We rent glass-cutting lines to window makers. Each line needs a loading table that takes sheets from racks on both of its sides and feeds them flat to the cutting table.

1. We want 100 a year, at a price aim of €30,000 each.
2. It must handle sheets up to 3,660 × 2,440 mm and 600 kg, and also half sheets 1,830 mm long.
3. The glass leans 5 to 8° from upright, in packs up to 650 mm deep on each side. We need a sheet on the cutting table every 60 s.
4. The cutting table's support height is 900 mm. Our customers' floors may lie up to 15 mm lower at the loading table. They are concrete, and may be drilled.
5. Units move from hire to hire. Folded, the table must pass a door 3.0 m wide and be no longer than 5.0 m. Our lifting gear takes 3,000 kg.
6. The supply is 380 V, 50 Hz, with 8 kW to spare, and compressed air at 0.8 MPa.
7. A sheet in the air must stay held if either the mains or the air fails. A stop button, and our fence's gate and light curtain, must stop all motion.
8. Hirers use these machines hard and look after them little. Pivots must run a six-month hire, at up to 500 sheets a day, without greasing. Wear parts must be catalogue items that a hirer's fitter can change with hand tools.

The maker will be a general machine builder with sheet-metal, machining, welding and finishing departments. Foundries, forges, moulders, extruders, heat treaters, platers and the usual drive, pneumatic and control suppliers are within reach.

# The design

## What the sheet asks

The largest sheet weighs 600 × 9.81 = 5.9 kN. It hangs nearly upright at the rack, so the cups hold it mainly by friction, and it must end flat at 900 mm.

A 200 mm cup at 70 kPa pulls 0.0314 m² × 70 kPa = 2.2 kN. Twelve pull 26 kN. With a friction of 0.5 they hold 13 kN in shear, 2.2 times the weight. Eight would hold only 1.5 times, so each side gets four arms with three cups each. Every cup has its own shut-off cock for half sheets, and the upper two on each arm slide in slots.

## Two banks on one carriage

| Choice | Taken | Rejected, and why |
|---|---|---|
| Serving two racks | A tilting bank of arms on each side | One bank on a turntable: the sheet's diagonal sweeps a 4.4 m circle, which pushes the racks apart |
| Reaching 650 mm into a pack | A carriage travelling ±600 mm, with bars that advance 150 mm | Long-reach arms: 5.9 kN × 0.65 m adds 3.8 kN m to hinge and links |
| Tilting | Gearmotor, chain, crank and rod | A gearbox on the hinge must give the full 8.5 kN m; hydraulics risk oil on glass |
| Advancing the bars | One air cylinder and a through shaft per bank | Two cylinders twist the shaft less, but double the valves and hoses against the price aim |

The conveyor rides on the carriage. Its shafts stand 335 mm apart with 120 mm wheels, which leaves 215 mm between wheels for the 200 mm cups. The two banks use different gaps, so both can lie folded at once.

With a bank flat and its bars out, the glass is about 125 mm above the wheels. Drawing the bars in lowers the sheet, and the cups end 25 mm below wheel height.

## Keeping the carriage on its rails

The wheels stand 440 mm from the carriage's middle, but a gripped sheet can hang 2.0 m out. It tips with 5.9 kN × 1.56 m = 9.2 kN m. The moving 2,280 kg or so resists with 22.4 kN × 0.44 m = 9.9 kN m, before the raised bank's own overhang is taken off. That is not enough, so four rollers run under the rail channels' top flanges. The base is anchored for the same reason.

Only one rail guides. The other is 30 mm wide between wheel flanges 36 mm apart, so the gauge may be 3 mm out.

## Crank, levers and drives

With the bank flat, the sheet's centre is up to 1,165 mm from the hinge: 6.9 kN m, or about 8.5 with the bank. The rod passes 502 mm from the hinge but only 113 mm from the crank's axis. This 4.4:1 advantage comes just where the load is greatest.

| Axis | Needs | Has |
|---|---|---|
| Tilt | About 4,550 N m at the crank at worst, an estimate to be tested; through the 2.4:1 chain, 1,900 N m at the gearbox | 7,300 N m from a 2.2 kW motor; gearbox built for 5,000 N m |
| Reach | 5.9 kN × 0.25 m × cos 16.5° = 1.4 kN m, about 1.55 with bars and cups | 125 mm bore at 0.8 MPa: 9.8 kN × 205 mm, less a tenth for seals, = 1.8 kN m |
| Travel | 2,880 kg × (0.5 m/s² + 2% rolling drag) = 2.0 kN | 3.6 kN from 1.1 kW |
| Conveyor | 600 kg × (1 m/s² + 5% drag) × 60 mm = 54 N m | 90 N m from 1.1 kW |

The tilt chain pulls 4,550 N m / 182 mm = 25 kN, hence a duplex 20A. The 80 mm crank shaft sees 45 MPa in torsion. Each rail wheel may carry about 18 kN, on two 6305 bearings rated near 11 kN each at rest.

The 45 mm link shaft carries up to 1,160 N m, or 76 MPa at the cross hole of the first link. A keyless clamp holds the lever, so no hole weakens the shaft there.

## What 100 a year allows

This volume does not repay large castings. Cut plate and tube need only welding fixtures. The 7,800 conveyor wheels a year do repay a mould.

| Pieces | Material | Process and what it asks |
|---|---|---|
| Base and carriage beams | S235 tube | Sawn and welded; square ends, and thin walls to save mass |
| Cheeks carrying hinges and wheels | S355, 12 mm | Laser-cut, bores reamed; windows 3 mm larger than the tubes |
| Bank beams and arms | S355 tube | Sawn; arms slotted, pivot seats reamed in line after welding |
| Links, levers, cranks, goosenecks | S355 plate | Laser-cut flat profiles, fits finished in a jig |
| Link shafts | 42CrMo4 | Ground bar, drilled in one jig |
| Conveyor shafts | C45 | Drawn bar, hard-chromed |
| Rail wheels | C45 | Turned, tread induction-hardened |
| Conveyor wheels | 6061 hub, TPU tyre | Hub turned with a keying groove; tyre moulded over it |
| Covers and cabinet | DC01 | Laser-cut, folded, powder-coated |

Gearmotors, cylinders, bearings, chains, cups, valves, pump and control gear are catalogue items. Travel uses a chain stretched along the base instead of a machined rack, also for the price. Bank pivots run in graphite-plugged bronze, and the hinges in lined spherical bearings.

## Holding glass when something fails

The pump feeds an 8-litre receiver, and an air-driven ejector backs it up. Each bank's grip valve has a detent and stays as last set. A stop removes drive torque, closes the tilt, travel and conveyor brakes and vents the banks' air. Check valves then lock the cylinders, while the vacuum stays on.

With cocks alone, one torn lip would weaken the vacuum of its whole bank and could drop a sheet. So a flow check valve sits above each cock and shuts when its cup or tube leaks badly. On dry glass the other eleven cups still hold twice the weight. The valves also throttle the air while the cups grip, so gripping may take longer; both are to be tested.

Without a brake, a 600 kg sheet would coast about half a metre on the conveyor. A 4 N m brake on the motor gives 4 × 13 = 52 N m at the shafts, or 870 N at the wheels. That slows the sheet by 1.4 m/s² and stops it from 0.67 m/s in about 0.15 m. The driven wheels carry about half the sheet, 2.9 kN, so they need a friction of 0.3. On wet glass, at 0.2, the sheet slides and needs about 0.23 m.

## Hoses and leads

Supply and air reach the carriage in one cable carrier, which rolls along the floor. Leads run in a steel duct along the carriage's middle. One carrier loops to each bank, whose tubes run inside the beam and up the arms.

## Building and reaching it

Weld the base and stretch its chain. Thread the side beams through the loose cheeks, then weld the carriage, fit its wheels and set it on the rails. The hold-down rollers go in from outside. The vacuum plant follows. Then each side in turn gets its tilt drive and its bank, which is built aside, hoisted into place and pinned. Conveyor shafts and cabinet come last.

The hood's 186 mm panels lift out between wheel rows. An inner conveyor wheel is slower to change, because the parts outside it must slide off first.

## Check against the brief

| Need | Verdict |
|---|---|
| 100 a year, €30,000 | Not costed: the parts list must still be priced; served by one cylinder per bank, the travel chain, cut plate and catalogue units |
| 600 kg, full size | Drives, and on dry glass the cups, suffice by calculation; the welded arms, and the grip on wet or dusty glass, to be tested. Missed on wet glass: at a friction of 0.2 the cups hold only 5.2 kN, less than the sheet weighs. They need lips made for wet glass, and trials must find one with a friction of 0.45, which holds twice the weight; until then the instruction plate forbids wet sheets |
| Half sheets | Met if racked toward the cutting table: only seven of the 13 shafts are driven, and none near the cabinet. On dry glass the six cups of two arms hold 6.6 kN, against the half sheet's 2.9 kN |
| Lean 5 to 8° | Met at 5°, but not shown at 8°: with the bars out, the upright switch sets 3.6 to 8.1°, and 0.1° leaves no room for sag or weld errors, so its range must be widened |
| 650 mm packs | Met: 750 mm |
| 60 s | About 46 s from axis speeds, with 2 s to grip; the other 14 s are there if the cups' check valves slow the grip; to be tested |
| 900 mm, floor 15 mm lower | Met: 840 mm to the shafts + 60 mm of wheel = 900 mm; the feet extend 25 mm, but shorten only 4 |
| 3.0 m door, 5.0 m long | Met: 2.70 m folded, 4.49 m long |
| 3,000 kg | Met: about 2,500 kg, estimated |
| 380 V, 8 kW; 0.8 MPa | Air met: the bars need 1.55 / 1.8 × 0.8 = 0.69 MPa. All motors at full load together total 7.35 kW at their shafts, and with their losses would take more than 8 kW. So the PLC runs only one tilt motor at a time: 5.15 kW at 80% efficiency takes 6.4 kW. Power met by this sum, to be tested |
| Sheet held | Provided for loss of either supply; holding time to be tested |
| All motion stopped | Provided: brakes stop tilt, travel and conveyor, and check valves stop the bars; the conveyor's stopping distance to be tested |
| Six months without greasing | Pivots to be tested. Plain roller chains need oil, so the conveyor and travel chains are self-lubricating ones. Missed for the two tilt chains, which still need oil: a self-lubricating duplex chain must be found that bears their 25 kN and fits their sprockets |
| Catalogue wear parts, hand tools | Met for cups, conveyor chains and pillow blocks; tilt chains, bushes, hinge bearings and rail-wheel bearings are catalogue items but need a press, so hand-screwed pullers and a chain press must come with each machine, and are not in its parts list yet; missed for conveyor and rail wheels, which are our own parts: would you accept them from our stock? The air cylinder is shorter than ISO 15552, so other makes may not fit: a second source must be found |

Two weak spots remain. A 600 kg sheet twists the link shaft about 2.7°, so the far cups lag some 12 mm. Before release it must be worked out whether lips and glass can take that up; if not, the shaft must be thicker. The travel sprocket's clearance changes as the frames sag, so a shim must be picked on each machine.

Still to be brought into the model below:

- Holding up release: cup lips for wet glass, self-lubricating tilt chains, a wider upright range, the pullers and chain press, and a thicker link shaft if lips and glass cannot take up the lag.

design.py (build123d, millimetres) builds the pieces and their assembly, and ends with product, the parts list, where each made piece names the folder of its shop programs. Its other words: bodies: what moves as one, the first standing still; joins: how the copies of a body hold; joints: a tree, each at 0 in the pose drawn; stops: copies that meet at the end of a range; loops: pins that close a linkage; couples: gears, screws, belts and cables; cables: drawn only; order: each copy with the way it comes from, and how far; show: about six seconds of the product at work; stands: false if it is held, hung or bolted down; mounted: what a wall, door or bench holds; bends: pressed aside as the other moves; yearly: how many are made in a year; spec: the ratings, loads, sizes and flows of such a product; drives: what moves each axis; tools: tool points with their payload. Part 1 of 5:

FILE: design.py
"""Double-sided glass loading table: base, carriage, wheel conveyor, two tilting banks of suction arms, control cabinet."""

from collections import defaultdict
from math import acos, asin, atan2, cos, degrees, dist, pi, radians, sin, sqrt, tan

from build123d import *


X, Y, Z = Vector(1, 0, 0), Vector(0, 1, 0), Vector(0, 0, 1)

# ---- Conveyor: x runs across it, y along it
PITCH, SHAFT_Z, SHAFT_D, SHAFT_L = 335, 840, 25, 2220
SHAFT_Y = [(k - 5.5) * PITCH for k in range(13)]
WHEEL_X, WHEEL_D, TREAD_W = (-1085, -600, -200, 200, 600, 1085), 120, 20
HUB_D, HUB_Z, HUB_SCREW_Z, SLEEVE_W = 37, (-15, 25), 20, 28
POST, POST_X, MID_X, FIRST_MID = (40, 40, 4), 870, -50, 5
PAD = (140, 40, 10)
UCP205 = dict(height=36.5, length=140, bolts=105, width=38, foot=15, barrel=68, band=24, ring=34, bore=SHAFT_D, span=(-14, 20), hole=13, grub=6)
POST_TOP = SHAFT_Z - UCP205["height"] - PAD[2]
COVER_W, COVER_L, COVER_TOP, COVER_DEEP, COVER_T = 45, PITCH + 100, 878, 70, 1.5
COVER_SCREW_Y, COVER_SCREW_Z = 32, POST_TOP + PAD[2] / 2
COVER_FACE = {"left": (-POST_X + POST[0] / 2, 1), "middle": (MID_X + POST[0] / 2, 1), "right": (POST_X - POST[0] / 2, -1)}
CHAIN_X = {k: face + way * (COVER_W / 2 - 8) for k, (face, way) in COVER_FACE.items()}
CHAIN_LOOPS = ((5, "middle"), (6, "left"), (7, "right"), (8, "middle"), (9, "left"), (10, "right"))
DRIVE_SHAFT, DRIVE_CHAIN_X, SPROCKET_PIN_Z = 10, 755, 12
CHAIN_08B = dict(pitch=12.7, roller=8.5, tooth=7.2, height=11.8, rows=(0,))  # ISO 606 08B-1
CHAIN_12A = dict(pitch=19.05, roller=11.9, tooth=11, height=18, rows=(0,))  # ISO 606 12A-1
CHAIN_20A2 = dict(pitch=31.75, roller=19.05, tooth=17.2, height=30.2, rows=(-17.9, 17.9))  # ISO 606 20A-2
CONVEYOR_TEETH, MOTOR_TEETH, TRAVEL_TEETH, TILT_TEETH = 13, 14, 23, (15, 36)

# ---- Base
TRAVEL = 600  # to each side: with 750 mm of glass on both racks, the folded bank still clears the other pack
RAIL_Y, RAIL_BAR, CHANNEL = 3.5 * PITCH, (35, 20), (140, 60, 8)  # the channel is cold-formed, so its flanges are parallel
FREE_RAIL_W = 30  # the far rail is narrower and does not guide, so the gauge may be 3 mm out
SQUARE, TIE = (100, 100, 6), (60, 60, 6)
BASE_X, BASE_L, BASE_TOP, FOOT_Y, FOOT_PAD = 900, 2500, 160, 1000, (80, 20)
RAIL_TOP = BASE_TOP + CHANNEL[0] + RAIL_BAR[1]
AXLE_X, RAIL_WHEEL_D, RAIL_WHEEL_W, FLANGE_D = 440, 120, 60, 136
AXLE_Z = RAIL_TOP + RAIL_WHEEL_D / 2
BEARING_6305 = (25, 62, 17)
ROLLER_X, ROLLER_D, ROLLER_W, BUFFER, BUFFER_Y = 395, 52, 24, 40, 10  # hold-down cam follower and its rubber stop
ROLLER_Z = BASE_TOP + CHANNEL[0] - CHANNEL[2] - ROLLER_D / 2 - 0.5
RAIL_HALF, RAIL_END_T = ROLLER_X + ROLLER_D / 2 + TRAVEL + BUFFER, 12
HOLDER_D, HOLDER_FLANGE, HOLDER_BOLTS, ROLLER_STUD = 60, (110, 10), 42, (19.5, 40.5)
ROLLER_COLLAR, ECCENTRIC = (24, 17), 1  # KRE52; drawn at its highest, it can be turned 2 mm lower
HOLDER_Z = ROLLER_Z - ECCENTRIC
TRAVEL_MOTOR_X, TRAVEL_CHAIN_Y, TRAVEL_LINKS = 200, 295, 35
TRAVEL_SHAFT, TRAVEL_KEY, TRAVEL_HUB, TRAVEL_SCREW_Z = (30, 60), (8, 3, 50), (70, 40), -20  # key DIN 6885 8 x 7 x 50
# The sprocket stands clear of its chain by the carriage's sag: on the rails, with both banks flat, a shim of up to 6 mm is picked that leaves 0.5 mm under the tooth roots
TRAVEL_SHIM_T = 3
ANCHOR = (40, 30, 12)
LIMIT_X, LIMIT_Z = 300, 240
SUPPLY_BOX_X, SUPPLY_BOX_BOLTS, EARTH_X = -260, 90, 160

# ---- Carriage
FRAME, FRAME_Z, CAP_T = (60, 120, 4), 345, 3
FRAME_TOP = FRAME_Z + FRAME[1]
FRAME_Y = (SHAFT_Y[0] - FRAME[0] / 2, SHAFT_Y[-1] + FRAME[0] / 2)
DRIVE_Y, DECK_Y = 220, 820
MEMBER_Y = (-DECK_Y, -DRIVE_Y, DRIVE_Y, DECK_Y, SHAFT_Y[DRIVE_SHAFT])
CENTRE_BEAM_Y = (-DRIVE_Y - SQUARE[0] / 2, FRAME_Y[1] - FRAME[0])
CHEEK_T, CHEEK_GAP, TUBE_PLAY = 12, 80, 3  # where a plate is slid over or into a rolled tube, one wall bears and the weld fills the play at the others
CHEEK_OUT = CHEEK_GAP / 2 + CHEEK_T
CHEEK_HALF = ((1066, 190, 10), (1066, 410, 20), (1305, 410, 20), (1348, 455, 20), (1348, 500, 15), (1328, 524, 15), (1225, 524, 0), (1040, 560, 0))
DUCT_X, DUCT, DUCT_H, DUCT_L, DUCT_T = 45, 100, 80, 1100, 1.5
LID_SCREWS, FLOOR_WAY_D, SIDE_WAY_D, TUBE_WAY_D, LAMP_WAY_D = (100, DUCT_L - 100), 50, 40, 22, 16
TRAY, TRAY_L = (DUCT, 40, 3), 160  # carries the cables through the front cheeks
DECK_X, DECK_T, DECK_WAY_D, FOOT_T = (-835, -85), 8, 50, 8
HOOD = ((-805, 490), (-700, 595), (-225, 595), (-114, 484))
HOOD_Y, HOOD_T, HOOD_FOOT, HOOD_RIM = -840, 2, 26, 30
HOOD_PANELS, HOOD_W, HOOD_SEAM = 3, 186, 1  # each panel lifts out between two rows of wheels
PANEL_Y = [HOOD_Y + HOOD_W / 2 + k * (HOOD_W + HOOD_SEAM) for k in range(HOOD_PANELS)]
HOOD_SCREW_X = (HOOD[0][0] - 16, HOOD[-1][0] + 16)
HOOD_SCREWS = [(x, y) for x in HOOD_SCREW_X for y in PANEL_Y]
PUMP_AT, PUMP_BOLTS = (-470, -690), (120, 62)
RECEIVER_AT, RECEIVER_BOLTS = (-470, -430), (120, 100)
AIR_X, AIR_PORT_Z = -160, 35  # ejector, dump valve and the hoses' way stand in one line
EJECTOR_AT, EJECTOR_BOLTS, DUMP_AT, DUMP_BOLTS = (AIR_X, -700), 50, (AIR_X, -540), 65
CARRIER_Y, CARRIER_X, CARRIER_BOLTS = 1000, 510, 36
CARRIER_OUT, CARRIER_Z = CARRIER_Y - DECK_Y - SQUARE[0] / 2, FRAME_Z - 22
FEED_Y = SQUARE[0] / 2 - DECK_Y + CARRIER_OUT  # moving end of the supply carrier, under the duct
SWITCH_WAY_Y, DUCT_SIDE_WAYS, DUCT_WAY_Z, AIR_WAY = 450, {"tilt": (1, -790), "travel": (1, 900), "pump": (-1, -900)}, 36, (AIR_X, -400)

# ---- Tilt drive of bank B; bank A is the same, turned half round about z
HINGE, LEAN = (1280, 480), 5
FLAT = -90 - LEAN
TILT_RANGE = (FLAT - 1, 4.5)  # from the buffer to a pack that leans 8 degrees: the bars tip back 1.4 as they go out
HINGE_PIN_D, GE40, KEEPER, KEEPER_T = 40, (62, 22, 28), (55, 215), 6
CRANK, CRANK_R, CRANK_END_R, ROD_L, CRANK_GAP, CRANK_T = (630, 535), 440, 42, 660, 60, 15
CRANK_BUFFER, BUFFER_BAR_T = (100, 50), 25
CRANK_D, CRANK_SHOULDER, CRANK_HALF = 80, 195, 262
UCP212 = dict(height=70, length=241, bolts=184, width=70, foot=25, barrel=136, band=44, ring=76, bore=60, span=(-25, 40), hole=20, grub=10)
PEDESTAL_L, PEDESTAL_PAD, STOP_T = UCP212["length"], (70, 20), 20
TILT_CHAIN_Y, SPROCKET_BOLTS, SPROCKET_FLANGE = -120, 85, (220, 20)
TILT_MOTOR_X, TILT_MOTOR_H, TILT_MOTOR_Y, TILT_PLATE_T = 292, 132, -200, 20
TILT_SHAFT, TILT_KEY, PINION_HUB, PINION_SCREW_Z = (70, 105), (20, 4.5, 90), (115, 77), -45  # two keys DIN 6885 20 x 12 x 90
SMALL_SHAFT, SMALL_KEY = (25, 50), (8, 3, 36)  # key DIN 6885 8 x 7 x 36
TILT_MOTOR = (TILT_MOTOR_X, FRAME_Z + TILT_PLATE_T + TILT_MOTOR_H)
TILT_FEET, TILT_FOOT, TILT_SLOT = [(x, z) for x in (-125, 125) for z in (-35, -245)], (145, 18), 5
JACK_Z, JACK_LUG = FRAME_Z + TILT_PLATE_T + 15, (50, 38)  # two jack bolts tension the tilt chain and take its pull
SMALL_MOTOR_H, SMALL_PLATE_T, SMALL_SOLE = 100, 12, ((-88, 88), (-135, -5))
SMALL_FEET = [(x, z) for x in (-72, 72) for z in (-25, -115)]
GUARD_R, GUARD_T, GUARD_W, GUARD_Z, GUARD_SCREWS = (110, 208), 2, 100, (295, 350), ((420, 315), (780, 315))
GUARD_TAB, GUARD_TAB_Z = (24, 30, 6), (375, 460)
SENSOR_R, SENSOR_SLOT, SENSOR_PAD_T, SENSOR_PLATE_BOLTS, CAM_BOLTS, CAM_FINGER = (62, 88), 8, 10, 70, 15, 18
ROD_PIN_D, ROD_EYE_W, ROD_END_L, SLEEVE_U, SLEEVE_D = 25, 31, 94, (225, 325), 56
FLAG, FLAG_BOLT, FLAG_ANGLE = (34, 68), 36, -80  # the rod pin's flag, and the way it points on the bank

# ---- Bank: x stands out toward the glass, z runs up the arms, the origin lies in the middle of the beam
BANK_HINGE = (-175, -65)
BEAM, ARM, BAR = (140, 140, 10), (100, 80, 4), (50, 80, 3)
BEAM_R = 1.5 * BEAM[2]  # corner of a hot-finished tube, EN 10210; the arms' back walls stand on its top wall
ARM_Y = [SHAFT_Y[0] + PITCH / 2 + 3 * PITCH * k for k in range(4)]
BEAM_Y, BEAM_L, COVER_BOLTS = (ARM_Y[0] + ARM_Y[-1]) / 2, 3115, 48
ARM_X, ARM_Z, BAR_X, BAR_Z = 20, (70, 1340), 101, (205, 1905)
CUP_Z, CUP_D, CUP_FACE, PROBE_Z = (305, 1100, 1850), 200, 220, 655
BAR_SLOTS, STEM_D, STEM_COLLAR, WASHER = ((950, 1250), (1525, 1868)), 20, (32, 28), (60, 4)
SLEEVE_WAY, ARM_SLOT, ARM_SLOT_W = 29, (CUP_Z[0] - 10, BAR_SLOTS[0][1]), 56  # the arm's face is open behind the bar
CLIP_Z, TUBE_LANES, LEAD_LANE, LANE_X = (330, 620), (0, 12, -12), 21, -15  # the cups' tubes and the probe's lead on the arm's back wall
LINK_SHAFT, LINK_SHAFT_D, LINK_SHAFT_L, LOW_LINK, LOW_LINK_T = (30, 176), 45, 3156, 250, 15
UP_PIVOT, UP_LINK, UP_LINK_T = (45, 1298), 190, 15
LOW_ANGLE, UP_ANGLE = degrees(asin((BAR_X - LINK_SHAFT[0]) / LOW_LINK)), degrees(asin((BAR_X - UP_PIVOT[0]) / UP_LINK))
LOW_PIN = (BAR_X, LINK_SHAFT[1] + LOW_LINK * cos(radians(LOW_ANGLE)))
UP_PIN = (BAR_X, UP_PIVOT[1] + UP_LINK * cos(radians(UP_ANGLE)))
PIN_D, PIN_END_D, TRUNNION_D, TRUNNION_W, TRUNNION_THREAD = 20, 16, 25, 160, (16, 1.5, 14)
# Stock bushes of graphite-plugged bronze, which need no grease: bore, outside, length
LINK_BUSH, LEVER_BUSH, ROD_BUSH, TRUNNION_BUSH = (PIN_D, 28, 80), (PIN_D, 28, 20), (ROD_PIN_D, 33, 30), (TRUNNION_D, 33, 12)
SHAFT_BUSH, BRACKET_BUSH, LINK_WASHER = (LINK_SHAFT_D, 55, 80), (LINK_SHAFT_D, 55, 20), (PIN_D + 0.2, 40, 3)
LINK_GAP = BAR[1] + 2 * LINK_WASHER[2] + 0.6  # washers locate the bar between its links; the welded arm may stand 3.3 to either side
CYLINDER_Y, TRUNNION, LEVER, LEVER_T = -1005, (-95, 620), 240, 20
LEVER_HUB, LOCKING = 105, (75, 64)  # the hub, and the locking assembly in it: outside and length
COLLAR = (70, 18)  # DIN 705 A45
BRACKET_GAP, BRACKET_T, LUG_T = TRUNNION_W + 1, 12, 25
BRACKET_OUT = BRACKET_GAP / 2 + BRACKET_T
TIE_HOLES = ((-102, 316), (-102, 333))  # for the hoses' tie
LEVER_PIN = (LINK_SHAFT[0] + LEVER * sin(radians(LOW_ANGLE)), LINK_SHAFT[1] + LEVER * cos(radians(LOW_ANGLE)))
CYLINDER_L, STROKE, CYLINDER_BORE = dist(TRUNNION, LEVER_PIN), 190, 125
ROD_PIN, TILT_PLATE_INSET = (100, 445), 12  # the tilt plate's round corners are centred so far inside the beam's faces
MANIFOLD_Y, MANIFOLD_Z, MANIFOLD_BOLTS, COCK_PITCH = (-700, 365), -18, 105, 32
MANIFOLD_WAYS = [(-20, y + e * 180) for y, e in zip(MANIFOLD_Y, (1, -1))]  # the tubes leave the beam's top here, and arch over its edge
VALVE_Y, VALVE_BOLTS, VALVE_WINDOWS, IO_BOX_Y, IO_BOX_BOLTS = 820, 75, 32, -180, 70
CARRIER_FOOT, CYLINDER_HOSE_X, BEAM_WAY_D, BUNDLE_WAY_D = -12, -40, 30, 50
HAND_HOLE_D, HAND_HOLES = 70, (*ARM_Y, (VALVE_Y + CARRIER_Y) / 2)  # in the beam's underside, to draw the tubes in

# ---- Cabinet
CAB_X, CAB_FRONT, CAB_Z = 35, -2205, 212
CAB_W, CAB_D, CAB_H, CAB_T, CAB_LIP = 1600, 250, 600, 2, 25
CAB_MID = CAB_Z + CAB_H / 2
SUPPORT, SUPPORT_X, SUPPORT_BOLTS = (60, 40, 4), 590, (60, 190)
SUPPORT_L = SHAFT_Y[0] + FRAME[0] / 2 + 8 - (CAB_FRONT + 8)
DOOR_W, DOOR_H, DOOR_DEEP, DOOR_GAP, DOOR_PIVOT, DOOR_SWING = 770, 544, 24, 3, (8, 8), 107  # pivots further in would drive the hinge edges deeper into the foam
LUG_H, LUG_GAP, PIVOT_D, PIVOT_L, PIVOT_TIP = 6, 1.5, 6, 12, (4, 3.25)
DOOR_X = CAB_W / 2 - CAB_LIP - DOOR_GAP - DOOR_W / 2
BUTTON_Z, BUTTON_PITCH, LOCK_AT, LOCK_PEG = 158, 107, (-DOOR_W / 2 + 36, 42), 110
LAMP_X, LAMP_Y, LAMP_H, LAMP_D, LAMP_L = -40, 150, 44, 56, 372
LAMP_WAY = (LAMP_X + LAMP_L / 2 + 85, LAMP_Y - 35)
LAMP_SCREWS = [(x, z) for x in (22, 55) for z in (-44, 44)]
FILTER_AT, FILTER_BOLTS, SOCKET_AT = (150, 235), 45, (62, 240)
ISOLATOR_AT, OUTLET_AT = (180, 130), (140, -20)  # on the right and the left end wall
GASKET, GASKET_SQUEEZE, GASKET_LAND, MULLION = (20, 20), 3, 6, (40, 4)  # the doors' edges sink into the foam, 6 inside its rim; a hinge edge sinks to 4.9 as its door swings
FRAME_DEEP = DOOR_DEEP - GASKET_SQUEEZE + GASKET[1]
MAKER_PLATE, INSTRUCTION_PLATE, RIVET_D, RIVET_IN = (250, 105, 73), (205, 150, 42), 3, 7  # width, height, middle above the door's
BACKPLATE, BACKPLATE_X, BACKPLATE_Z, BACKPLATE_OFF = (700, 450, 2), 380, 30, 20
BACKPLATE_BOLTS = [(x, z) for x in (-330, 330) for z in (-205, 205)]
DIN_L, DIN_Z, DIN_SCREWS = 620, (115, -100), (-295, 295)
INVERTER_X, INVERTER_Z, INVERTER_BOLTS = (-210, -70, 70, 210), 70, 95
RESISTOR_X, RESISTOR_BOLTS = 305, 100
FAN_AT, FAN_HOLE, FAN_BOLTS = (690, 125), 124, 68
ENTRY_AT, ENTRY_BOLTS, ENTRY_WINDOW = (DUCT_X - CAB_X, -235), 100, (170, 76)
ENTRY_HOLES = [(20 * (k - 3.5), z) for z in (-24, 0, 24) for k in range(8)]
FLOOR_WAYS = (SWITCH_WAY_Y, -FEED_Y, CARRIER_Y)


# ---------------------------------------------------------------- sketches and features

def polar(r, angle, about=(0, 0)):
    return about[0] + r * cos(radians(angle)), about[1] + r * sin(radians(angle))


def bearing_of(a, b):
    return degrees(atan2(b[1] - a[1], b[0] - a[0]))


def elbow_of(a, ra, b, rb):
    """Where a link of length ra from a meets one of length rb from b, to the left of the line from a to b."""
    d = dist(a, b)
    return polar(ra, bearing_of(a, b) + degrees(acos((ra**2 + d**2 - rb**2) / (2 * ra * d))), a)


def on_carriage(point, tilt=0):
    """A point of the bank's section, in the carriage's x and z."""
    return polar(dist(BANK_HINGE, point), bearing_of(BANK_HINGE, point) - LEAN - tilt, HINGE)


def crank_angle(tilt):
    return bearing_of(CRANK, elbow_of(CRANK, CRANK_R, on_carriage(ROD_PIN, tilt), ROD_L)) % 360


# The cylinder's whole stroke, in degrees of the link shaft: the bars advance 150 mm
REACH = round(90 - LOW_ANGLE - bearing_of(LINK_SHAFT, elbow_of(TRUNNION, CYLINDER_L + STROKE, LINK_SHAFT, LEVER)), 1)


def spot(at, way=Z, turn=0):
    """A frame at a point, its z along way, its y upward, then turned about way."""
    way = Vector(way)
    return Plane(Vector(at), x_dir=X if abs(way.Z) > 0.999 else Z.cross(way), z_dir=way).location * Rot(0, 0, turn)


def tube_section(w, h, wall, r=None):
    r = r or 2 * wall
    with BuildSketch() as s:
        RectangleRounded(w, h, r)
        RectangleRounded(w - 2 * wall, h - 2 * wall, r - wall, mode=Mode.SUBTRACT)
    return s.sketch


def outline(*corners):
    """A polygon through (x, y) or (x, y, corner radius)."""
    with BuildSketch() as s:
        with BuildLine():
            Polyline(*[c[:2] for c in corners], close=True)
        make_face()
        for x, y, r in [c for c in corners if len(c) > 2 and c[2]]:
            fillet(s.vertices().sort_by_distance((x, y, 0))[0], r)
    return s.sketch


def taut(*rounds):
    """An outline drawn taut, anticlockwise, round the circles (x, y, r); r = 0 is a corner, r < 0 a hollow."""
    runs = []
    for a, b in zip(rounds, rounds[1:] + rounds[:1]):
        out = bearing_of(a, b) - degrees(acos((a[2] - b[2]) / dist(a[:2], b[:2])))
        runs.append((polar(a[2], out, a), polar(b[2], out, b), b[2]))
    with BuildSketch() as s:
        with BuildLine():
            for (start, end, r), after in zip(runs, runs[1:] + runs[:1]):
                Line(start, end)
                if r:
                    TangentArc(end, after[0], tangent=Vector(end) - Vector(start))
        make_face()
    return s.sketch


def tabbed(r, reach, width):
    """A disc with a round-ended tab along x."""
    with BuildSketch() as s:
        Circle(r)
        with Locations((reach / 2, 0)):
            SlotCenterToCenter(reach, width)
        fillet([s.vertices().sort_by_distance((sqrt(r**2 - width**2 / 4), e * width / 2, 0))[0] for e in (-1, 1)], 3)
    return s.sketch


def folded(t, *corners):
    """The section of a bent sheet, along its middle line; a corner's third figure is its inner radius, else t."""
    points, sides = [Vector(c[:2]) for c in corners], {1: [], -1: []}
    for k, p in enumerate(points):
        a = (p - points[k - 1] if k else points[1] - p).normalized()
        b = (points[k + 1] - p).normalized() if k + 1 < len(points) else a
        mitre, turn = Z.cross(a + b) / (1 + a.dot(b)), a.cross(b).Z
        for side in sides:
            q, r = p + mitre * side * t / 2, corners[k][2] if len(corners[k]) > 2 else t
            sides[side].append((q.X, q.Y, 0 if abs(turn) < 1e-6 else r if turn * side > 0 else r + t))
    return outline(*sides[-1], *sides[1][::-1])


def turned(*profile):
    """Adds a body of revolution about z, from its (radius, z) profile."""
    revolve(Plane.XZ * outline(*profile), Axis.Z)


def mirrored(half):
    return tuple((r, -z) for r, z in half[::-1])


def slab(sketch, z0, z1, mode=Mode.ADD):
    extrude(Pos(0, 0, z0) * sketch, amount=z1 - z0, dir=Z, mode=mode)


def block(x, y, z, mode=Mode.ADD, r=0):
    slab(outline((x[0], y[0], r), (x[1], y[0], r), (x[1], y[1], r), (x[0], y[1], r)), *z, mode)


def boss(d, at, way, length, mode=Mode.ADD):
    with Locations(spot(at, way)):
        Cylinder(d / 2, length, align=(Align.CENTER, Align.CENTER, Align.MIN), mode=mode)


def hexagon(across, z0, z1, mode=Mode.ADD):
    slab(outline(*[polar(across / sqrt(3), 60 * k) for k in range(6)]), z0, z1, mode)


def opening(d, at, way, length):
    boss(d, at, way, length, Mode.SUBTRACT)


JIG_HOLES = []  # the holes of the piece last built that are drilled, reamed or tapped in a jig, or bored


def hole(d, at, way, depth, how="drill", pitch=None):
    JIG_HOLES.append(dict(d=d, at=tuple(Vector(at)), along=tuple(Vector(way)), depth=depth, how=how, pitch=pitch))
    opening(d, Vector(at) - Vector(way) * 0.01, way, depth + 0.02)


def plate_holes(d, points, t, how="cut", pitch=None):
    """Holes through a plate that lies on z = 0: cut with its outline, or finished in a jig."""
    for x, y in points:
        if how == "cut":
            opening(d, (x, y, -1), Z, t + 2)
        else:
            hole(d, (x, y, t), -Z, t, how, pitch)


def flange(a, b, t, *legs):
    """Adds a flange to the edge a to b of a sheet whose outer face is z = 0; legs: its corners, (outward, z)."""
    a, b = Vector(a), Vector(b)
    along = (b - a).normalized()
    extrude(Plane(b - along * 0.5, x_dir=along.cross(Z), z_dir=-along) * folded(t, (-1, -t / 2), *legs), amount=(b - a).length - 1, dir=-along)


def tray(w, h, t, depths):
    """Adds a sheet w by h, outer face on z = 0, its -y, +x, +y and -x edges folded down by depths."""
    x, y = w / 2 - 2 * t, h / 2 - 2 * t
    block((-x, x), (-y, y), (-t, 0))
    corners = [(-x, -y), (x, -y), (x, y), (-x, y)]
    for a, b, depth in zip(corners, corners[1:] + corners[:1], depths):
        if depth:
            flange(a, b, t, (1.5 * t, -t / 2), (1.5 * t, -depth))


def pitch_radius(chain, teeth):
    return chain["pitch"] / (2 * sin(pi / teeth))


def tip_radius(chain, teeth):
    return pitch_radius(chain, teeth) + 0.25 * chain["pitch"]


def sprocket_teeth(chain, teeth):
    """A sprocket's outline, with a roller's seat on -y."""
    seat, r, tip, flank = 0.52 * chain["roller"], pitch_radius(chain, teeth), tip_radius(chain, teeth), 28
    x, y = polar(seat, -flank, (0, r))
    rise = tip - y - 0.1 * chain["pitch"]
    gap = [Vector(p) for p in ((x + rise * tan(radians(flank)), y + rise), (x, y), (0, r - seat), (-x, y), (-x - rise * tan(radians(flank)), y + rise))]
    gaps, edges = [[p.rotate(Axis.Z, 180 + 360 * k / teeth) for p in gap] for k in range(teeth)], []
    for g, after in zip(gaps, gaps[1:] + gaps[:1]):
        crest = (g[4] + after[0]).normalized() * tip
        edges += [Edge.make_line(g[0], g[1]), Edge.make_three_point_arc(*g[1:4]), Edge.make_line(g[3], g[4]), Edge.make_three_point_arc(g[4], crest, after[0])]
    return Face(Wire(edges))


def sprocket(chain, teeth):
    """Adds a sprocket's rows of teeth and the core between them."""
    teeth_outline, half = sprocket_teeth(chain, teeth), chain["tooth"] / 2
    for row in chain["rows"]:
        slab(teeth_outline, row - half, row + half)
    if len(chain["rows"]) > 1:
        boss(2 * pitch_radius(chain, teeth) - chain["height"] - 6, (0, 0, chain["rows"][0]), Z, chain["rows"][1] - chain["rows"][0])


def chain_loop(chain, teeth, centres):
    """Adds an endless roller chain round two sprockets on the x axis, drawn as a band with a groove for each row of teeth."""
    # its links and rollers are not drawn one by one
    run = lambda grow: taut(*[(x, 0, pitch_radius(chain, n) + grow) for x, n in zip((0, centres), teeth)])
    half, plate = chain["tooth"] / 2 + 0.4, chain["pitch"] / 4
    slab(run(chain["height"] / 2), chain["rows"][0] - half - plate, chain["rows"][-1] + half + plate)
    slab(run(-chain["height"] / 2), -50, 50, Mode.SUBTRACT)
    for row in chain["rows"]:
        slab(run(0.25 * chain["pitch"] + 0.02), row - half, row + half, Mode.SUBTRACT)


def keyed_bore(d, key, keys=1):
    w, reach = key[0], d / 2 + key[1] + 0.3
    opening(d, (0, 0, -100), Z, 200)
    block((-w / 2, w / 2), (-reach * (keys - 1), reach), (-100, 100), Mode.SUBTRACT)


def tube_cap(w, h, wall, vent=6):
    with BuildPart() as p:
        slab(outline(*[(i * (w - wall) / 2, j * (h - wall) / 2, 1.5 * wall) for i, j in QUADRANTS]), 0, CAP_T)
        if vent:
            plate_holes(vent, [(0, -h / 2 + 3 * wall)], CAP_T)
    return p.part


def ring(outside, bore, length, edge=0.5):
    """The profile of a bush or spacer on z = 0, with broken edges."""
    a, b = bore / 2, outside / 2
    return ((a + edge, 0), (b - edge, 0), (b, edge), (b, length - edge), (b - edge, length), (a + edge, length), (a, length - edge), (a, edge))


def make_bush(bore, outside, length):  # r6 outside; its bore is sold oversize (E7), and is drawn as it is once pressed in; the plugs are not drawn
    with BuildPart() as p:
        turned(*ring(outside + 0.04, bore, length))
    return p.part


QUADRANTS = ((-1, -1), (1, -1), (1, 1), (-1, 1))


# ---------------------------------------------------------------- base

def make_base_beam():
    with BuildPart() as p:
        slab(tube_section(*SQUARE), -BASE_L / 2, BASE_L / 2)
        for z in (-FOOT_Y, FOOT_Y):
            hole(24, (0, -SQUARE[1] / 2, z), Y, SQUARE[2])  # room for the foot's stud
    return p.part


def make_square_cap():
    return tube_cap(*SQUARE)


def make_base_tie():
    with BuildPart() as p:
        slab(tube_section(*TIE), SQUARE[0] / 2 - BASE_X, BASE_X - SQUARE[0] / 2)
        for z in (SUPPLY_BOX_X - SUPPLY_BOX_BOLTS, SUPPLY_BOX_X + SUPPLY_BOX_BOLTS):
            hole(6, (-TIE[0] / 2, 0, z), X, TIE[2], "tap")
    return p.part


def make_rail_channel():
    h, w, wall = CHANNEL
    with BuildPart() as p:
        block((-h / 2, h / 2), (0, w), (-RAIL_HALF, RAIL_HALF))
        block((wall - h / 2, h / 2 - wall), (wall, w), (-RAIL_HALF, RAIL_HALF), Mode.SUBTRACT)
    return p.part


def make_rail_bar():
    with BuildPart() as p:
        Box(*RAIL_BAR, 2 * (RAIL_HALF + RAIL_END_T))
    return p.part


def make_free_rail_bar():
    with BuildPart() as p:
        Box(FREE_RAIL_W, RAIL_BAR[1], 2 * (RAIL_HALF + RAIL_END_T))
    return p.part


def make_rail_end():
    with BuildPart() as p:
        block((-CHANNEL[1] / 2 + 3, CHANNEL[1] / 2), (-CHANNEL[0] / 2 + 3, CHANNEL[0] / 2 - 3), (0, RAIL_END_T), r=3)
        plate_holes(8, [(BUFFER_Y, ROLLER_Z - BASE_TOP - CHANNEL[0] / 2)], RAIL_END_T, "tap")
    return p.part


def make_buffer():
    with BuildPart() as p:
        turned((0, -12), (4, -12), (4, 0), (BUFFER / 2, 0), (BUFFER / 2, BUFFER, 3), (0, BUFFER))
    return p.part


def make_limit_target():
    with BuildPart() as p:
        block((-20, 20), (-20, 20), (0, 6), r=3)
    return p.part


def make_foot_pad():
    with BuildPart() as p:
        block((-FOOT_PAD[0] / 2 + 5, FOOT_PAD[0] / 2 - 5), (-FOOT_PAD[0] / 2, FOOT_PAD[0] / 2), (0, FOOT_PAD[1]), r=6)
        plate_holes(20, [(0, 0)], FOOT_PAD[1], "tap")
    return p.part


def make_levelling_foot():  # its lug takes an M16 floor anchor
    with BuildPart() as p:
        slab(taut((0, 0, 55), (85, 0, 22)), 0, 6)
        plate_holes(18, [(85, 0)], 6)
        turned((0, 6), (50, 6), (18, 16), (10, 16), (10, 85), (0, 85))
        hexagon(24, 16, 26)
    return p.part


def make_chain_anchor():
    w, h, t = ANCHOR
    with BuildPart() as p:
        slab(outline((-w / 2 - 2, 0), (w / 2 + 2, 0), (w / 2 + 2, h, 5), (-w / 2 - 2, h, 5)), 0, t)
        slab(taut((0, CHAIN_12A["height"] / 2, 4.5), (0, 2 * h, 4.5)), 0, t, Mode.SUBTRACT)
    return p.part


TRAVEL_CHAIN_END = TRAVEL_LINKS * CHAIN_12A["pitch"] + 25
ANCHOR_X = TRAVEL_CHAIN_END + 8


def make_travel_chain():  # stretched along x between its two M8 tension bolts
    c = CHAIN_12A
    with BuildPart() as p:
        for z in (-10, 6.5):
            block((-TRAVEL_CHAIN_END, TRAVEL_CHAIN_END), (-c["height"] / 2, c["height"] / 2), (z, z + 3.5))
        with GridLocations(c["pitch"], 0, 2 * TRAVEL_LINKS + 1, 1):
            Cylinder(c["roller"] / 2, 14)
        for way in (-1, 1):
            block(sorted((way * (TRAVEL_CHAIN_END - 12), way * TRAVEL_CHAIN_END)), (-c["height"] / 2, c["height"] / 2), (-10, 10))
            boss(8, (way * TRAVEL_CHAIN_END, 0, 0), X * way, 38)
    return p.part


def make_supply_box():  # terminals for 380 V and the air coupling
    with BuildPart() as p:
        block((-75, 75), (-45, 45), (0, 80), r=8)
        block((-SUPPLY_BOX_BOLTS - 10, SUPPLY_BOX_BOLTS + 10), (-12, 12), (0, 4))
        plate_holes(6.6, [(-SUPPLY_BOX_BOLTS, 0), (SUPPLY_BOX_BOLTS, 0)], 4)
        boss(40, (0, 0, 80), Z, 15)
        boss(32, (-75, 0, 50), -X, 25)
    return p.part


# ---------------------------------------------------------------- carriage frame

def make_side_beam():
    with BuildPart() as p:
        slab(tube_section(*FRAME), 0, FRAME_Y[1] - FRAME_Y[0])
    return p.part


def make_end_beam():
    with BuildPart() as p:
        slab(tube_section(*FRAME), FRAME[0] / 2 - POST_X, POST_X - FRAME[0] / 2)
        hole(6, (0, -FRAME[1] / 2, 0), Y, FRAME[2])  # vent
    return p.part


def make_centre_beam():
    with BuildPart() as p:
        slab(tube_section(*FRAME), 0, CENTRE_BEAM_Y[1] - CENTRE_BEAM_Y[0])
    return p.part


def make_frame_cap():
    return tube_cap(*FRAME)


def make_cross_member():
    half, (w, h, wall) = POST_X + FRAME[0] / 2, SQUARE
    with BuildPart() as p:
        slab(tube_section(*SQUARE), -half, half)
        hole(6, (0, h / 2, DUCT_X), -Y, wall, "tap")
        for way in (-1, 1):
            for x, z in GUARD_SCREWS:
                hole(6, (way * w / 2, z - FRAME_Z + h / 2, way * x), X * -way, wall, "tap")
    return p.part


KEEPER_AT = polar(*KEEPER, HINGE)


def make_cheek():
    both, half = lambda x, z: [(-x, z), (x, z)], (FRAME[0] + TUBE_PLAY) / 2
    with BuildPart() as p:
        slab(outline(*CHEEK_HALF, *[(-x, z, r) for x, z, r in CHEEK_HALF[::-1]]), 0, CHEEK_T)
        for window in ((-POST_X - half, half - POST_X), (MID_X - half, DUCT_X + DUCT / 2 + 6), (POST_X - half, POST_X + half)):
            block(window, (FRAME_Z, FRAME_TOP + TUBE_PLAY), (0, CHEEK_T), Mode.SUBTRACT, 6)
        plate_holes(HOLDER_D + 0.3, both(ROLLER_X, HOLDER_Z), CHEEK_T)
        plate_holes(HINGE_PIN_D, both(*HINGE), CHEEK_T, "ream")
        plate_holes(BEARING_6305[0], both(AXLE_X, AXLE_Z), CHEEK_T, "ream")
        plate_holes(10, both(*KEEPER_AT) + both(ROLLER_X - HOLDER_BOLTS, HOLDER_Z) + both(ROLLER_X + HOLDER_BOLTS, HOLDER_Z), CHEEK_T, "tap")
        plate_holes(12, both(LIMIT_X, LIMIT_Z), CHEEK_T, "tap", 1)
    return p.part


def make_cable_tray():
    w, h, t = TRAY
    with BuildPart() as p:
        slab(folded(t, ((t - w) / 2, h), ((t - w) / 2, t / 2), ((w - t) / 2, t / 2), ((w - t) / 2, h)), 0, TRAY_L)
    return p.part


def make_post():
    with BuildPart() as p:
        slab(tube_section(*POST), 0, POST_TOP - FRAME_TOP)
    return p.part


def make_post_pad():
    with BuildPart() as p:
        block((-PAD[1] / 2, PAD[1] / 2), (-PAD[0] / 2, PAD[0] / 2), (0, PAD[2]), r=4)
        plate_holes(10, [(0, way * UCP205["bolts"] / 2) for way in (-1, 1)], PAD[2], "tap")
        plate_holes(10, [(0, 0)], PAD[2])  # vents the post
        for way in (-1, 1):
            hole(5, (PAD[1] / 2, way * COVER_SCREW_Y, PAD[2] / 2), -X, PAD[1], "tap")
    return p.part


def make_pedestal():
    with BuildPart() as p:
        slab(tube_section(*SQUARE), -PEDESTAL_L / 2, PEDESTAL_L / 2)
        for way in (-1, 1):
            hole(18, (0, SQUARE[1] / 2, way * UCP212["bolts"] / 2), -Y, SQUARE[2])  # room for the bolt's tip
    return p.part


def make_pedestal_pad():
    w, t = PEDESTAL_PAD
    with BuildPart() as p:
        block((-PEDESTAL_L / 2, PEDESTAL_L / 2), (-w / 2, w / 2), (0, t), r=5)
        plate_holes(16, [(way * UCP212["bolts"] / 2, 0) for way in (-1, 1)], t, "tap")
    return p.part


def make_bearing_stop():  # closes the pedestal; the crank bearing and the motor's jack bolt bear on it
    w, h, wall = SQUARE
    with BuildPart() as p:
        block((wall - w / 2, w / 2 - wall), (wall / 2, h + PEDESTAL_PAD[1] + UCP212["foot"] - 5), (0, STOP_T), r=10)
        plate_holes(16, [(0, JACK_Z - FRAME_Z)], STOP_T, "tap")
    return p.part


def make_jack_lug():
    w, h = JACK_LUG
    with BuildPart() as p:
        slab(outline((-w / 2, 0), (w / 2, 0), (w / 2, h, 10), (-w / 2, h, 10)), 0, STOP_T)
        plate_holes(16, [(0, JACK_Z - FRAME_Z - TILT_PLATE_T)], STOP_T, "tap")
    return p.part


BUFFER_AT = polar(CRANK_R, crank_angle(TILT_RANGE[0]), CRANK)
BUFFER_Z = BUFFER_AT[1] - CRANK_END_R - CRANK_BUFFER[1]


def make_buffer_bar():  # between the middle cross members, under the crank's end
    with BuildPart() as p:
        block((-CRANK_BUFFER[0] / 2, CRANK_BUFFER[0] / 2), (SQUARE[0] / 2 - DRIVE_Y, DRIVE_Y - SQUARE[0] / 2), (0, BUFFER_BAR_T))
        plate_holes(16, [(0, 0)], BUFFER_BAR_T, "tap")
    return p.part


def make_crank_buffer():
    d, h = CRANK_BUFFER
    with BuildPart() as p:
        turned((0, -BUFFER_BAR_T), (8, -BUFFER_BAR_T), (8, 0), (d / 2, 0), (d / 2, h, 3), (0, h))
    return p.part


def make_sensor_pad():
    with BuildPart() as p:
        block((-SENSOR_PLATE_BOLTS - 20, SENSOR_PLATE_BOLTS + 20), (-18, 18), (0, SENSOR_PAD_T), r=5)
        plate_holes(6, [(way * SENSOR_PLATE_BOLTS, 0) for way in (-1, 1)], SENSOR_PAD_T, "tap")
    return p.part


PLATE_Y = (DRIVE_Y - 35, DECK_Y + 35)
JACK_Y, JACK_LUG_X = TILT_MOTOR_Y + TILT_FEET[1][1], -TILT_FOOT[0] - 25


def make_tilt_motor_plate():
    with BuildPart() as p:
        block((-TILT_FOOT[0] - 7, TILT_FOOT[0] + 7), (-PLATE_Y[1], -PLATE_Y[0]), (0, TILT_PLATE_T), r=10)
        block((JACK_LUG_X - STOP_T - 2, 0), (JACK_Y - 35, JACK_Y + 35), (0, TILT_PLATE_T), r=8)
        block((-100, 100), (-DECK_Y + 90, JACK_Y - 65), (0, TILT_PLATE_T), Mode.SUBTRACT, 30)
        plate_holes(16, [(x, TILT_MOTOR_Y + z) for x, z in TILT_FEET], TILT_PLATE_T, "tap")
    return p.part


TRAVEL_MOTOR_Y, CONVEYOR_MOTOR_X = TRAVEL_CHAIN_Y + 43, DRIVE_CHAIN_X - 26


def make_travel_motor_plate():
    with BuildPart() as p:
        block((-92, 92), PLATE_Y, (0, SMALL_PLATE_T), r=10)
        plate_holes(10, [(x, TRAVEL_MOTOR_Y - z) for x, z in SMALL_FEET], SMALL_PLATE_T, "tap")
    return p.part


def make_travel_motor_shim():
    with BuildPart() as p:
        block(*SMALL_SOLE, (0, TRAVEL_SHIM_T), r=6)
        plate_holes(11, SMALL_FEET, TRAVEL_SHIM_T)
    return p.part


DRIVE_GUARD_X, DRIVE_GUARD_W, DRIVE_GUARD_Y, GUARD_FOOT_T = DRIVE_CHAIN_X + 8, 56, 45, 4
GUARD_FOOT_SCREWS = [(DRIVE_GUARD_W / 2 + 15, y) for y in (-35, 35)]


def make_conveyor_motor_plate():
    with BuildPart() as p:
        block((-150, 95), (-95, 95), (0, SMALL_PLATE_T), r=10)
        plate_holes(10, [(z, x) for x, z in SMALL_FEET], SMALL_PLATE_T, "tap")
        plate_holes(6, [(DRIVE_GUARD_X - CONVEYOR_MOTOR_X + x, y) for x, y in GUARD_FOOT_SCREWS], SMALL_PLATE_T, "tap")
    return p.part


def corners_of(at, half):
    return [(at[0] + i * half[0], at[1] + j * half[1]) for i, j in QUADRANTS]


AIR_SCREWS = [(x, y + way * bolts) for (x, y), bolts in ((EJECTOR_AT, EJECTOR_BOLTS), (DUMP_AT, DUMP_BOLTS)) for way in (-1, 1)]


def make_pump_deck():
    notch = (-CRANK[0] + PEDESTAL_L / 2 + STOP_T + 12, -DRIVE_Y - SQUARE[0] / 2 - 10)
    with BuildPart() as p:
        slab(outline((DECK_X[0], -PLATE_Y[1], 8), (DECK_X[1], -PLATE_Y[1], 8), (DECK_X[1], -PLATE_Y[0], 8), (notch[0], -PLATE_Y[0], 8), (*notch, 8), (DECK_X[0], notch[1], 8)), 0, DECK_T)
        plate_holes(8, corners_of(PUMP_AT, PUMP_BOLTS) + corners_of(RECEIVER_AT, RECEIVER_BOLTS), DECK_T, "tap")
        plate_holes(6, HOOD_SCREWS + AIR_SCREWS, DECK_T, "tap")
        plate_holes(DECK_WAY_D, [RECEIVER_AT, AIR_WAY], DECK_T)  # ways for the hoses
    return p.part


def make_carrier_bracket():
    with BuildPart() as p:
        slab(outline((-50, -CARRIER_OUT), (50, -CARRIER_OUT), (50, 45, 8), (-50, 45, 8)), 0, DECK_T)
        plate_holes(42, [(0, 0)], DECK_T)
        plate_holes(6, [(way * CARRIER_BOLTS, 0) for way in (-1, 1)], DECK_T, "tap")
    return p.part


def make_cabinet_support():
    with BuildPart() as p:
        slab(tube_section(*SUPPORT), -SUPPORT_L, 0)
        for y in SUPPORT_BOLTS:
            hole(9, (0, SUPPORT[1] / 2, 8 - y), -Y, SUPPORT[2])
            hole(24, (0, -SUPPORT[1] / 2, 8 - y), Y, SUPPORT[2])  # way for the nut and its socket
    return p.part


def make_support_cap():
    return tube_cap(*SUPPORT, vent=0)


def make_cabinet_hanger():
    with BuildPart() as p:
        slab(tube_section(*POST), 0, FRAME_Z - CAB_Z)
        hole(5, (0, POST[0] / 2, 60), -Y, POST[2])  # vent
    return p.part


# ---------------------------------------------------------------- running gear

RAIL_WHEEL_RIM = ((FLANGE_D / 2 - 1, -RAIL_WHEEL_W / 2), (FLANGE_D / 2, 1 - RAIL_WHEEL_W / 2), (FLANGE_D / 2, -RAIL_BAR[0] / 2 - 0.5), (RAIL_WHEEL_D / 2, -RAIL_BAR[0] / 2 - 0.5))
SEAT_Z = RAIL_WHEEL_W / 2 - BEARING_6305[2]
SEAT_R = BEARING_6305[1] / 2 - 0.015
RAIL_WHEEL_SEAT = ((27.5, SEAT_Z), (SEAT_R, SEAT_Z), (SEAT_R, RAIL_WHEEL_W / 2 - 1), (SEAT_R + 1, RAIL_WHEEL_W / 2))

RAIL_WHEEL = (*RAIL_WHEEL_RIM, *mirrored(RAIL_WHEEL_RIM), *RAIL_WHEEL_SEAT[::-1], *mirrored(RAIL_WHEEL_SEAT)[::-1])


def make_rail_wheel():
    with BuildPart() as p:
        turned(*RAIL_WHEEL)
    return p.part


def make_wheel_bearing_outer():  # with the seals
    r, w = BEARING_6305[1] / 2, BEARING_6305[2]
    with BuildPart() as p:
        turned((18.35, 0), (r, 0), (r, w), (18.35, w), (18.35, w - 5), (24, w - 5), (24, 5), (18.35, 5))
    return p.part


def make_wheel_bearing_inner():  # its balls are drawn as a rib
    r, w = BEARING_6305[0] / 2, BEARING_6305[2]
    with BuildPart() as p:
        turned((r, 0), (18.3, 0), (18.3, 5.05), (23.95, 5.05), (23.95, w - 5.05), (18.3, w - 5.05), (18.3, w), (r, w))
    return p.part


AXLE_SPACER, BEARING_SPACER = ring(32, 25.2, (CHEEK_GAP - RAIL_WHEEL_W) / 2), ring(32, 25.2, 2 * SEAT_Z)


def make_axle_spacer():  # faced to suit the gap between the welded cheeks
    with BuildPart() as p:
        turned(*AXLE_SPACER)
    return p.part


def make_bearing_spacer():
    with BuildPart() as p:
        turned(*BEARING_SPACER)
    return p.part


# The axle's nut clamps cheeks, spacers and inner rings; two flats on its head take the second spanner
AXLE_R, AXLE_SHANK, AXLE_HEAD, AXLE_FLATS = BEARING_6305[0] / 2 - 0.01, 2 * CHEEK_OUT - 4, (34, 8), 30
AXLE = ((0, -AXLE_HEAD[1]), (AXLE_HEAD[0] / 2 - 1, -AXLE_HEAD[1]), (AXLE_HEAD[0] / 2, 1 - AXLE_HEAD[1]), (AXLE_HEAD[0] / 2, 0), (AXLE_R, 0), (AXLE_R, AXLE_SHANK - 1), (AXLE_R - 0.5, AXLE_SHANK),
        (8.3, AXLE_SHANK), (8.3, AXLE_SHANK + 4), (10, AXLE_SHANK + 4), (10, AXLE_SHANK + 32), (8, AXLE_SHANK + 34), (0, AXLE_SHANK + 34))


def make_axle():
    d, h = AXLE_HEAD
    with BuildPart() as p:
        turned(*AXLE)
        for way in (-1, 1):
            block((-d, d), sorted((way * AXLE_FLATS / 2, way * d)), (-h, 0), Mode.SUBTRACT)
    return p.part


HOLDER_SPIGOT = CHEEK_OUT - CHANNEL[1] / 2 - 4
ROLLER_HOLDER = ((11.5, -HOLDER_FLANGE[1]), (HOLDER_FLANGE[0] / 2 - 1, -HOLDER_FLANGE[1]), (HOLDER_FLANGE[0] / 2, 1 - HOLDER_FLANGE[1]), (HOLDER_FLANGE[0] / 2, 0), (HOLDER_D / 2, 0),
                 (HOLDER_D / 2, HOLDER_SPIGOT - 1), (HOLDER_D / 2 - 1, HOLDER_SPIGOT), (ROLLER_COLLAR[0] / 2 + 0.5, HOLDER_SPIGOT), (ROLLER_COLLAR[0] / 2, HOLDER_SPIGOT - 0.5),
                 (ROLLER_COLLAR[0] / 2, 0), (11.5, 0))


def make_roller_holder():
    with BuildPart() as p:
        turned(*ROLLER_HOLDER)
        for way in (-1, 1):
            hole(11, (way * HOLDER_BOLTS, 0, -HOLDER_FLANGE[1]), Z, HOLDER_FLANGE[1])
    return p.part


def make_hold_down_roller():  # eccentric cam follower KRE52; its outer ring turns on needles, but is drawn as one with the stud
    with BuildPart() as p:
        turned((0, -ROLLER_STUD[1]), (10, -ROLLER_STUD[1]), (10, 0), (16, 0), (16, 1), (ROLLER_D / 2, 1), (ROLLER_D / 2, 1 + ROLLER_W), (0, 1 + ROLLER_W))
        boss(ROLLER_COLLAR[0] - 0.03, (0, -ECCENTRIC, 0), -Z, ROLLER_COLLAR[1])
        hexagon(10, ROLLER_W - 6, ROLLER_W + 1, Mode.SUBTRACT)
    return p.part


def motor_fins(d, z0, z1):
    with PolarLocations(d / 2 - 6, 20):
        with Locations((0, 0, (z0 + z1) / 2)):
            Box(12, 4, z1 - z0)


def small_gearmotor(shaft):
    """Inline helical gearmotor on feet, IEC 80 / 90 motor: the output face is z = 0."""
    with BuildPart() as p:
        block((-55, 55), (-SMALL_MOTOR_H + 10, 60), (-140, 0), r=14)
        block(SMALL_SOLE[0], (-SMALL_MOTOR_H, 15 - SMALL_MOTOR_H), SMALL_SOLE[1])
        turned((0, -140), (78, -140), (78, -160), (68, -160), (68, -320), (78, -320), (78, -410, 14), (0, -410))
        motor_fins(156, -320, -160)
        block((-115, -60), (-42, 42), (-290, -195), r=6)
        boss(24, (-92, 0, -290), -Z, 18)
        for x, z in SMALL_FEET:
            opening(11, (x, -SMALL_MOTOR_H, z), Y, 15)
        opening(shaft[0] + 0.1, (0, 0, 0), -Z, 60)
    return p.part


def motor_shaft(shaft, key, inside, keys=1):
    """A gearmotor's output shaft with its parallel key on +y; a second key lies opposite."""
    (d, length), (w, proud, long) = shaft, key
    with BuildPart() as p:
        turned((0, -inside), (d / 2, -inside), (d / 2, length - 1), (d / 2 - 1, length), (0, length))
        block((-w / 2, w / 2), (-(d / 2 + proud) * (keys - 1), d / 2 + proud), (length - 4 - long, length - 4))
    return p.part


def make_travel_gearmotor():
    return small_gearmotor(TRAVEL_SHAFT)


def make_travel_output():
    return motor_shaft(TRAVEL_SHAFT, TRAVEL_KEY, 60)


def make_travel_sprocket():
    with BuildPart() as p:
        sprocket(CHAIN_12A, TRAVEL_TEETH)
        boss(TRAVEL_HUB[0], (0, 0, CHAIN_12A["tooth"] / 2), -Z, TRAVEL_HUB[1])
        keyed_bore(TRAVEL_SHAFT[0], TRAVEL_KEY)
        opening(8, (0, 0, TRAVEL_SCREW_Z), -Y, TRAVEL_HUB[0] / 2)
    return p.part


def make_proximity_switch():  # M12 x 1 barrel, sensing face on z = 0
    with BuildPart() as p:
        turned((0, 0), (6, 0), (6, 45), (7, 45), (7, 60), (0, 60))
    return p.part


# ---------------------------------------------------------------- conveyor

def make_idle_shaft():  # the bar is drawn to f7, so that hubs and bearings slide along it
    with BuildPart() as p:
        Cylinder(SHAFT_D / 2, SHAFT_L)
    return p.part


def make_driven_shaft():
    pins = [CHAIN_X[k] + way * SPROCKET_PIN_Z for k, (face, way) in COVER_FACE.items()] + [DRIVE_CHAIN_X + SPROCKET_PIN_Z]
    with BuildPart() as p:
        Cylinder(SHAFT_D / 2, SHAFT_L)
        for z in pins:
            hole(6, (0, SHAFT_D / 2, z), -Y, SHAFT_D)
    return p.part

HUB_GROOVE = (3, 1.5)
WHEEL_HUB = ((SHAFT_D / 2 + 0.5, HUB_Z[0]), (HUB_D / 2 - 0.5, HUB_Z[0]), (HUB_D / 2, HUB_Z[0] + 0.5), (HUB_D / 2, -HUB_GROOVE[0]), (HUB_D / 2 - HUB_GROOVE[1], -HUB_GROOVE[0]),
             (HUB_D / 2 - HUB_GROOVE[1], HUB_GROOVE[0]), (HUB_D / 2, HUB_GROOVE[0]), (HUB_D / 2, HUB_Z[1] - 0.5), (HUB_D / 2 - 0.5, HUB_Z[1]), (SHAFT_D / 2 + 0.5, HUB_Z[1]),
             (SHAFT_D / 2, HUB_Z[1] - 0.5), (SHAFT_D / 2, HUB_Z[0] + 0.5))


def make_wheel_hub():
    with BuildPart() as p:
        turned(*WHEEL_HUB)
        hole(6, (0, HUB_D / 2, HUB_SCREW_Z), -Y, HUB_D / 2 - 8, "tap")
    return p.part


def make_wheel_tyre():
    r, web = WHEEL_D / 2, 2.5
    half = ((r, web, 0), (r - 0.6, TREAD_W / 2, 2.5), (r - 5, TREAD_W / 2, 1.5), (r - 6, web, 1.5), (HUB_D / 2 + 5, web, 1.5), (HUB_D / 2 + 4, SLEEVE_W / 2, 1.5), (HUB_D / 2, SLEEVE_W / 2, 0),
            (HUB_D / 2, HUB_GROOVE[0], 0), (HUB_D / 2 - HUB_GROOVE[1], HUB_GROOVE[0], 0))
    with BuildPart() as p:
        turned(*half, *[(a, -z, c) for a, z, c in half[::-1]])
    return p.part


def pillow_block(s):
    """A cast pillow block, its shaft along z, its foot toward -y."""
    with BuildPart() as p:
        block((-s["length"] / 2, s["length"] / 2), (-s["height"], s["foot"] - s["height"]), (-s["width"] / 2, s["width"] / 2))
        fillet(p.edges().filter_by(Axis.Y), s["width"] / 3)
        slab(taut((0, 0, s["barrel"] / 2), (-s["barrel"] / 2 - 3, 1 - s["height"], 0), (s["barrel"] / 2 + 3, 1 - s["height"], 0)), -s["band"] / 2, s["band"] / 2)
        opening(s["ring"] + 0.1, (0, 0, -50), Z, 100)
        opening(s["ring"] + 8, (0, 0, -3), Z, 6)
        for way in (-1, 1):
            opening(s["hole"], (way * s["bolts"] / 2, -s["height"], 0), Y, s["foot"])
        boss(6, (0, s["barrel"] / 2 - 1, 0), Y, 7)  # grease nipple
    return p.part


def insert_ring(s):
    """The inner ring of a pillow block's ball insert, with the tapped hole for its set screw."""
    # its balls are drawn as a rib
    a, b = s["bore"] / 2, s["ring"] / 2
    with BuildPart() as p:
        turned((a, s["span"][0]), (b, s["span"][0]), (b, -2.95), (b + 3.9, -2.95), (b + 3.9, 2.95), (b, 2.95), (b, s["span"][1]), (a, s["span"][1]))
        opening(s["grub"], (0, 0, grub_z(s)), Y, b + 1)
    return p.part


def grub_z(s):
    return (s["band"] / 2 + s["span"][1]) / 2


def make_shaft_bearing():
    return pillow_block(UCP205)


def make_shaft_bearing_ring():
    return insert_ring(UCP205)


def make_shaft_sprocket():
    with BuildPart() as p:
        sprocket(CHAIN_08B, CONVEYOR_TEETH)
        boss(38, (0, 0, 0), Z, 20)
        opening(SHAFT_D, (0, 0, -10), Z, 40)
        opening(6, (0, -20, SPROCKET_PIN_Z), Y, 40)
    return p.part


def make_motor_sprocket():
    with BuildPart() as p:
        sprocket(CHAIN_08B, MOTOR_TEETH)
        boss(38, (0, 0, 0), Z, 20)
        keyed_bore(SMALL_SHAFT[0], SMALL_KEY)
        opening(6, (0, 0, SPROCKET_PIN_Z), -Y, 20)
    return p.part


CONVEYOR_MOTOR_Z = FRAME_Z + SMALL_PLATE_T + SMALL_MOTOR_H


def make_shaft_chain():
    with BuildPart() as p:
        chain_loop(CHAIN_08B, (CONVEYOR_TEETH, CONVEYOR_TEETH), PITCH)
    return p.part


def make_drive_chain():
    with BuildPart() as p:
        chain_loop(CHAIN_08B, (MOTOR_TEETH, CONVEYOR_TEETH), SHAFT_Z - CONVEYOR_MOTOR_Z)
    return p.part


def make_conveyor_gearmotor():
    return small_gearmotor(SMALL_SHAFT)


def make_conveyor_output():
    return motor_shaft(SMALL_SHAFT, SMALL_KEY, 60)
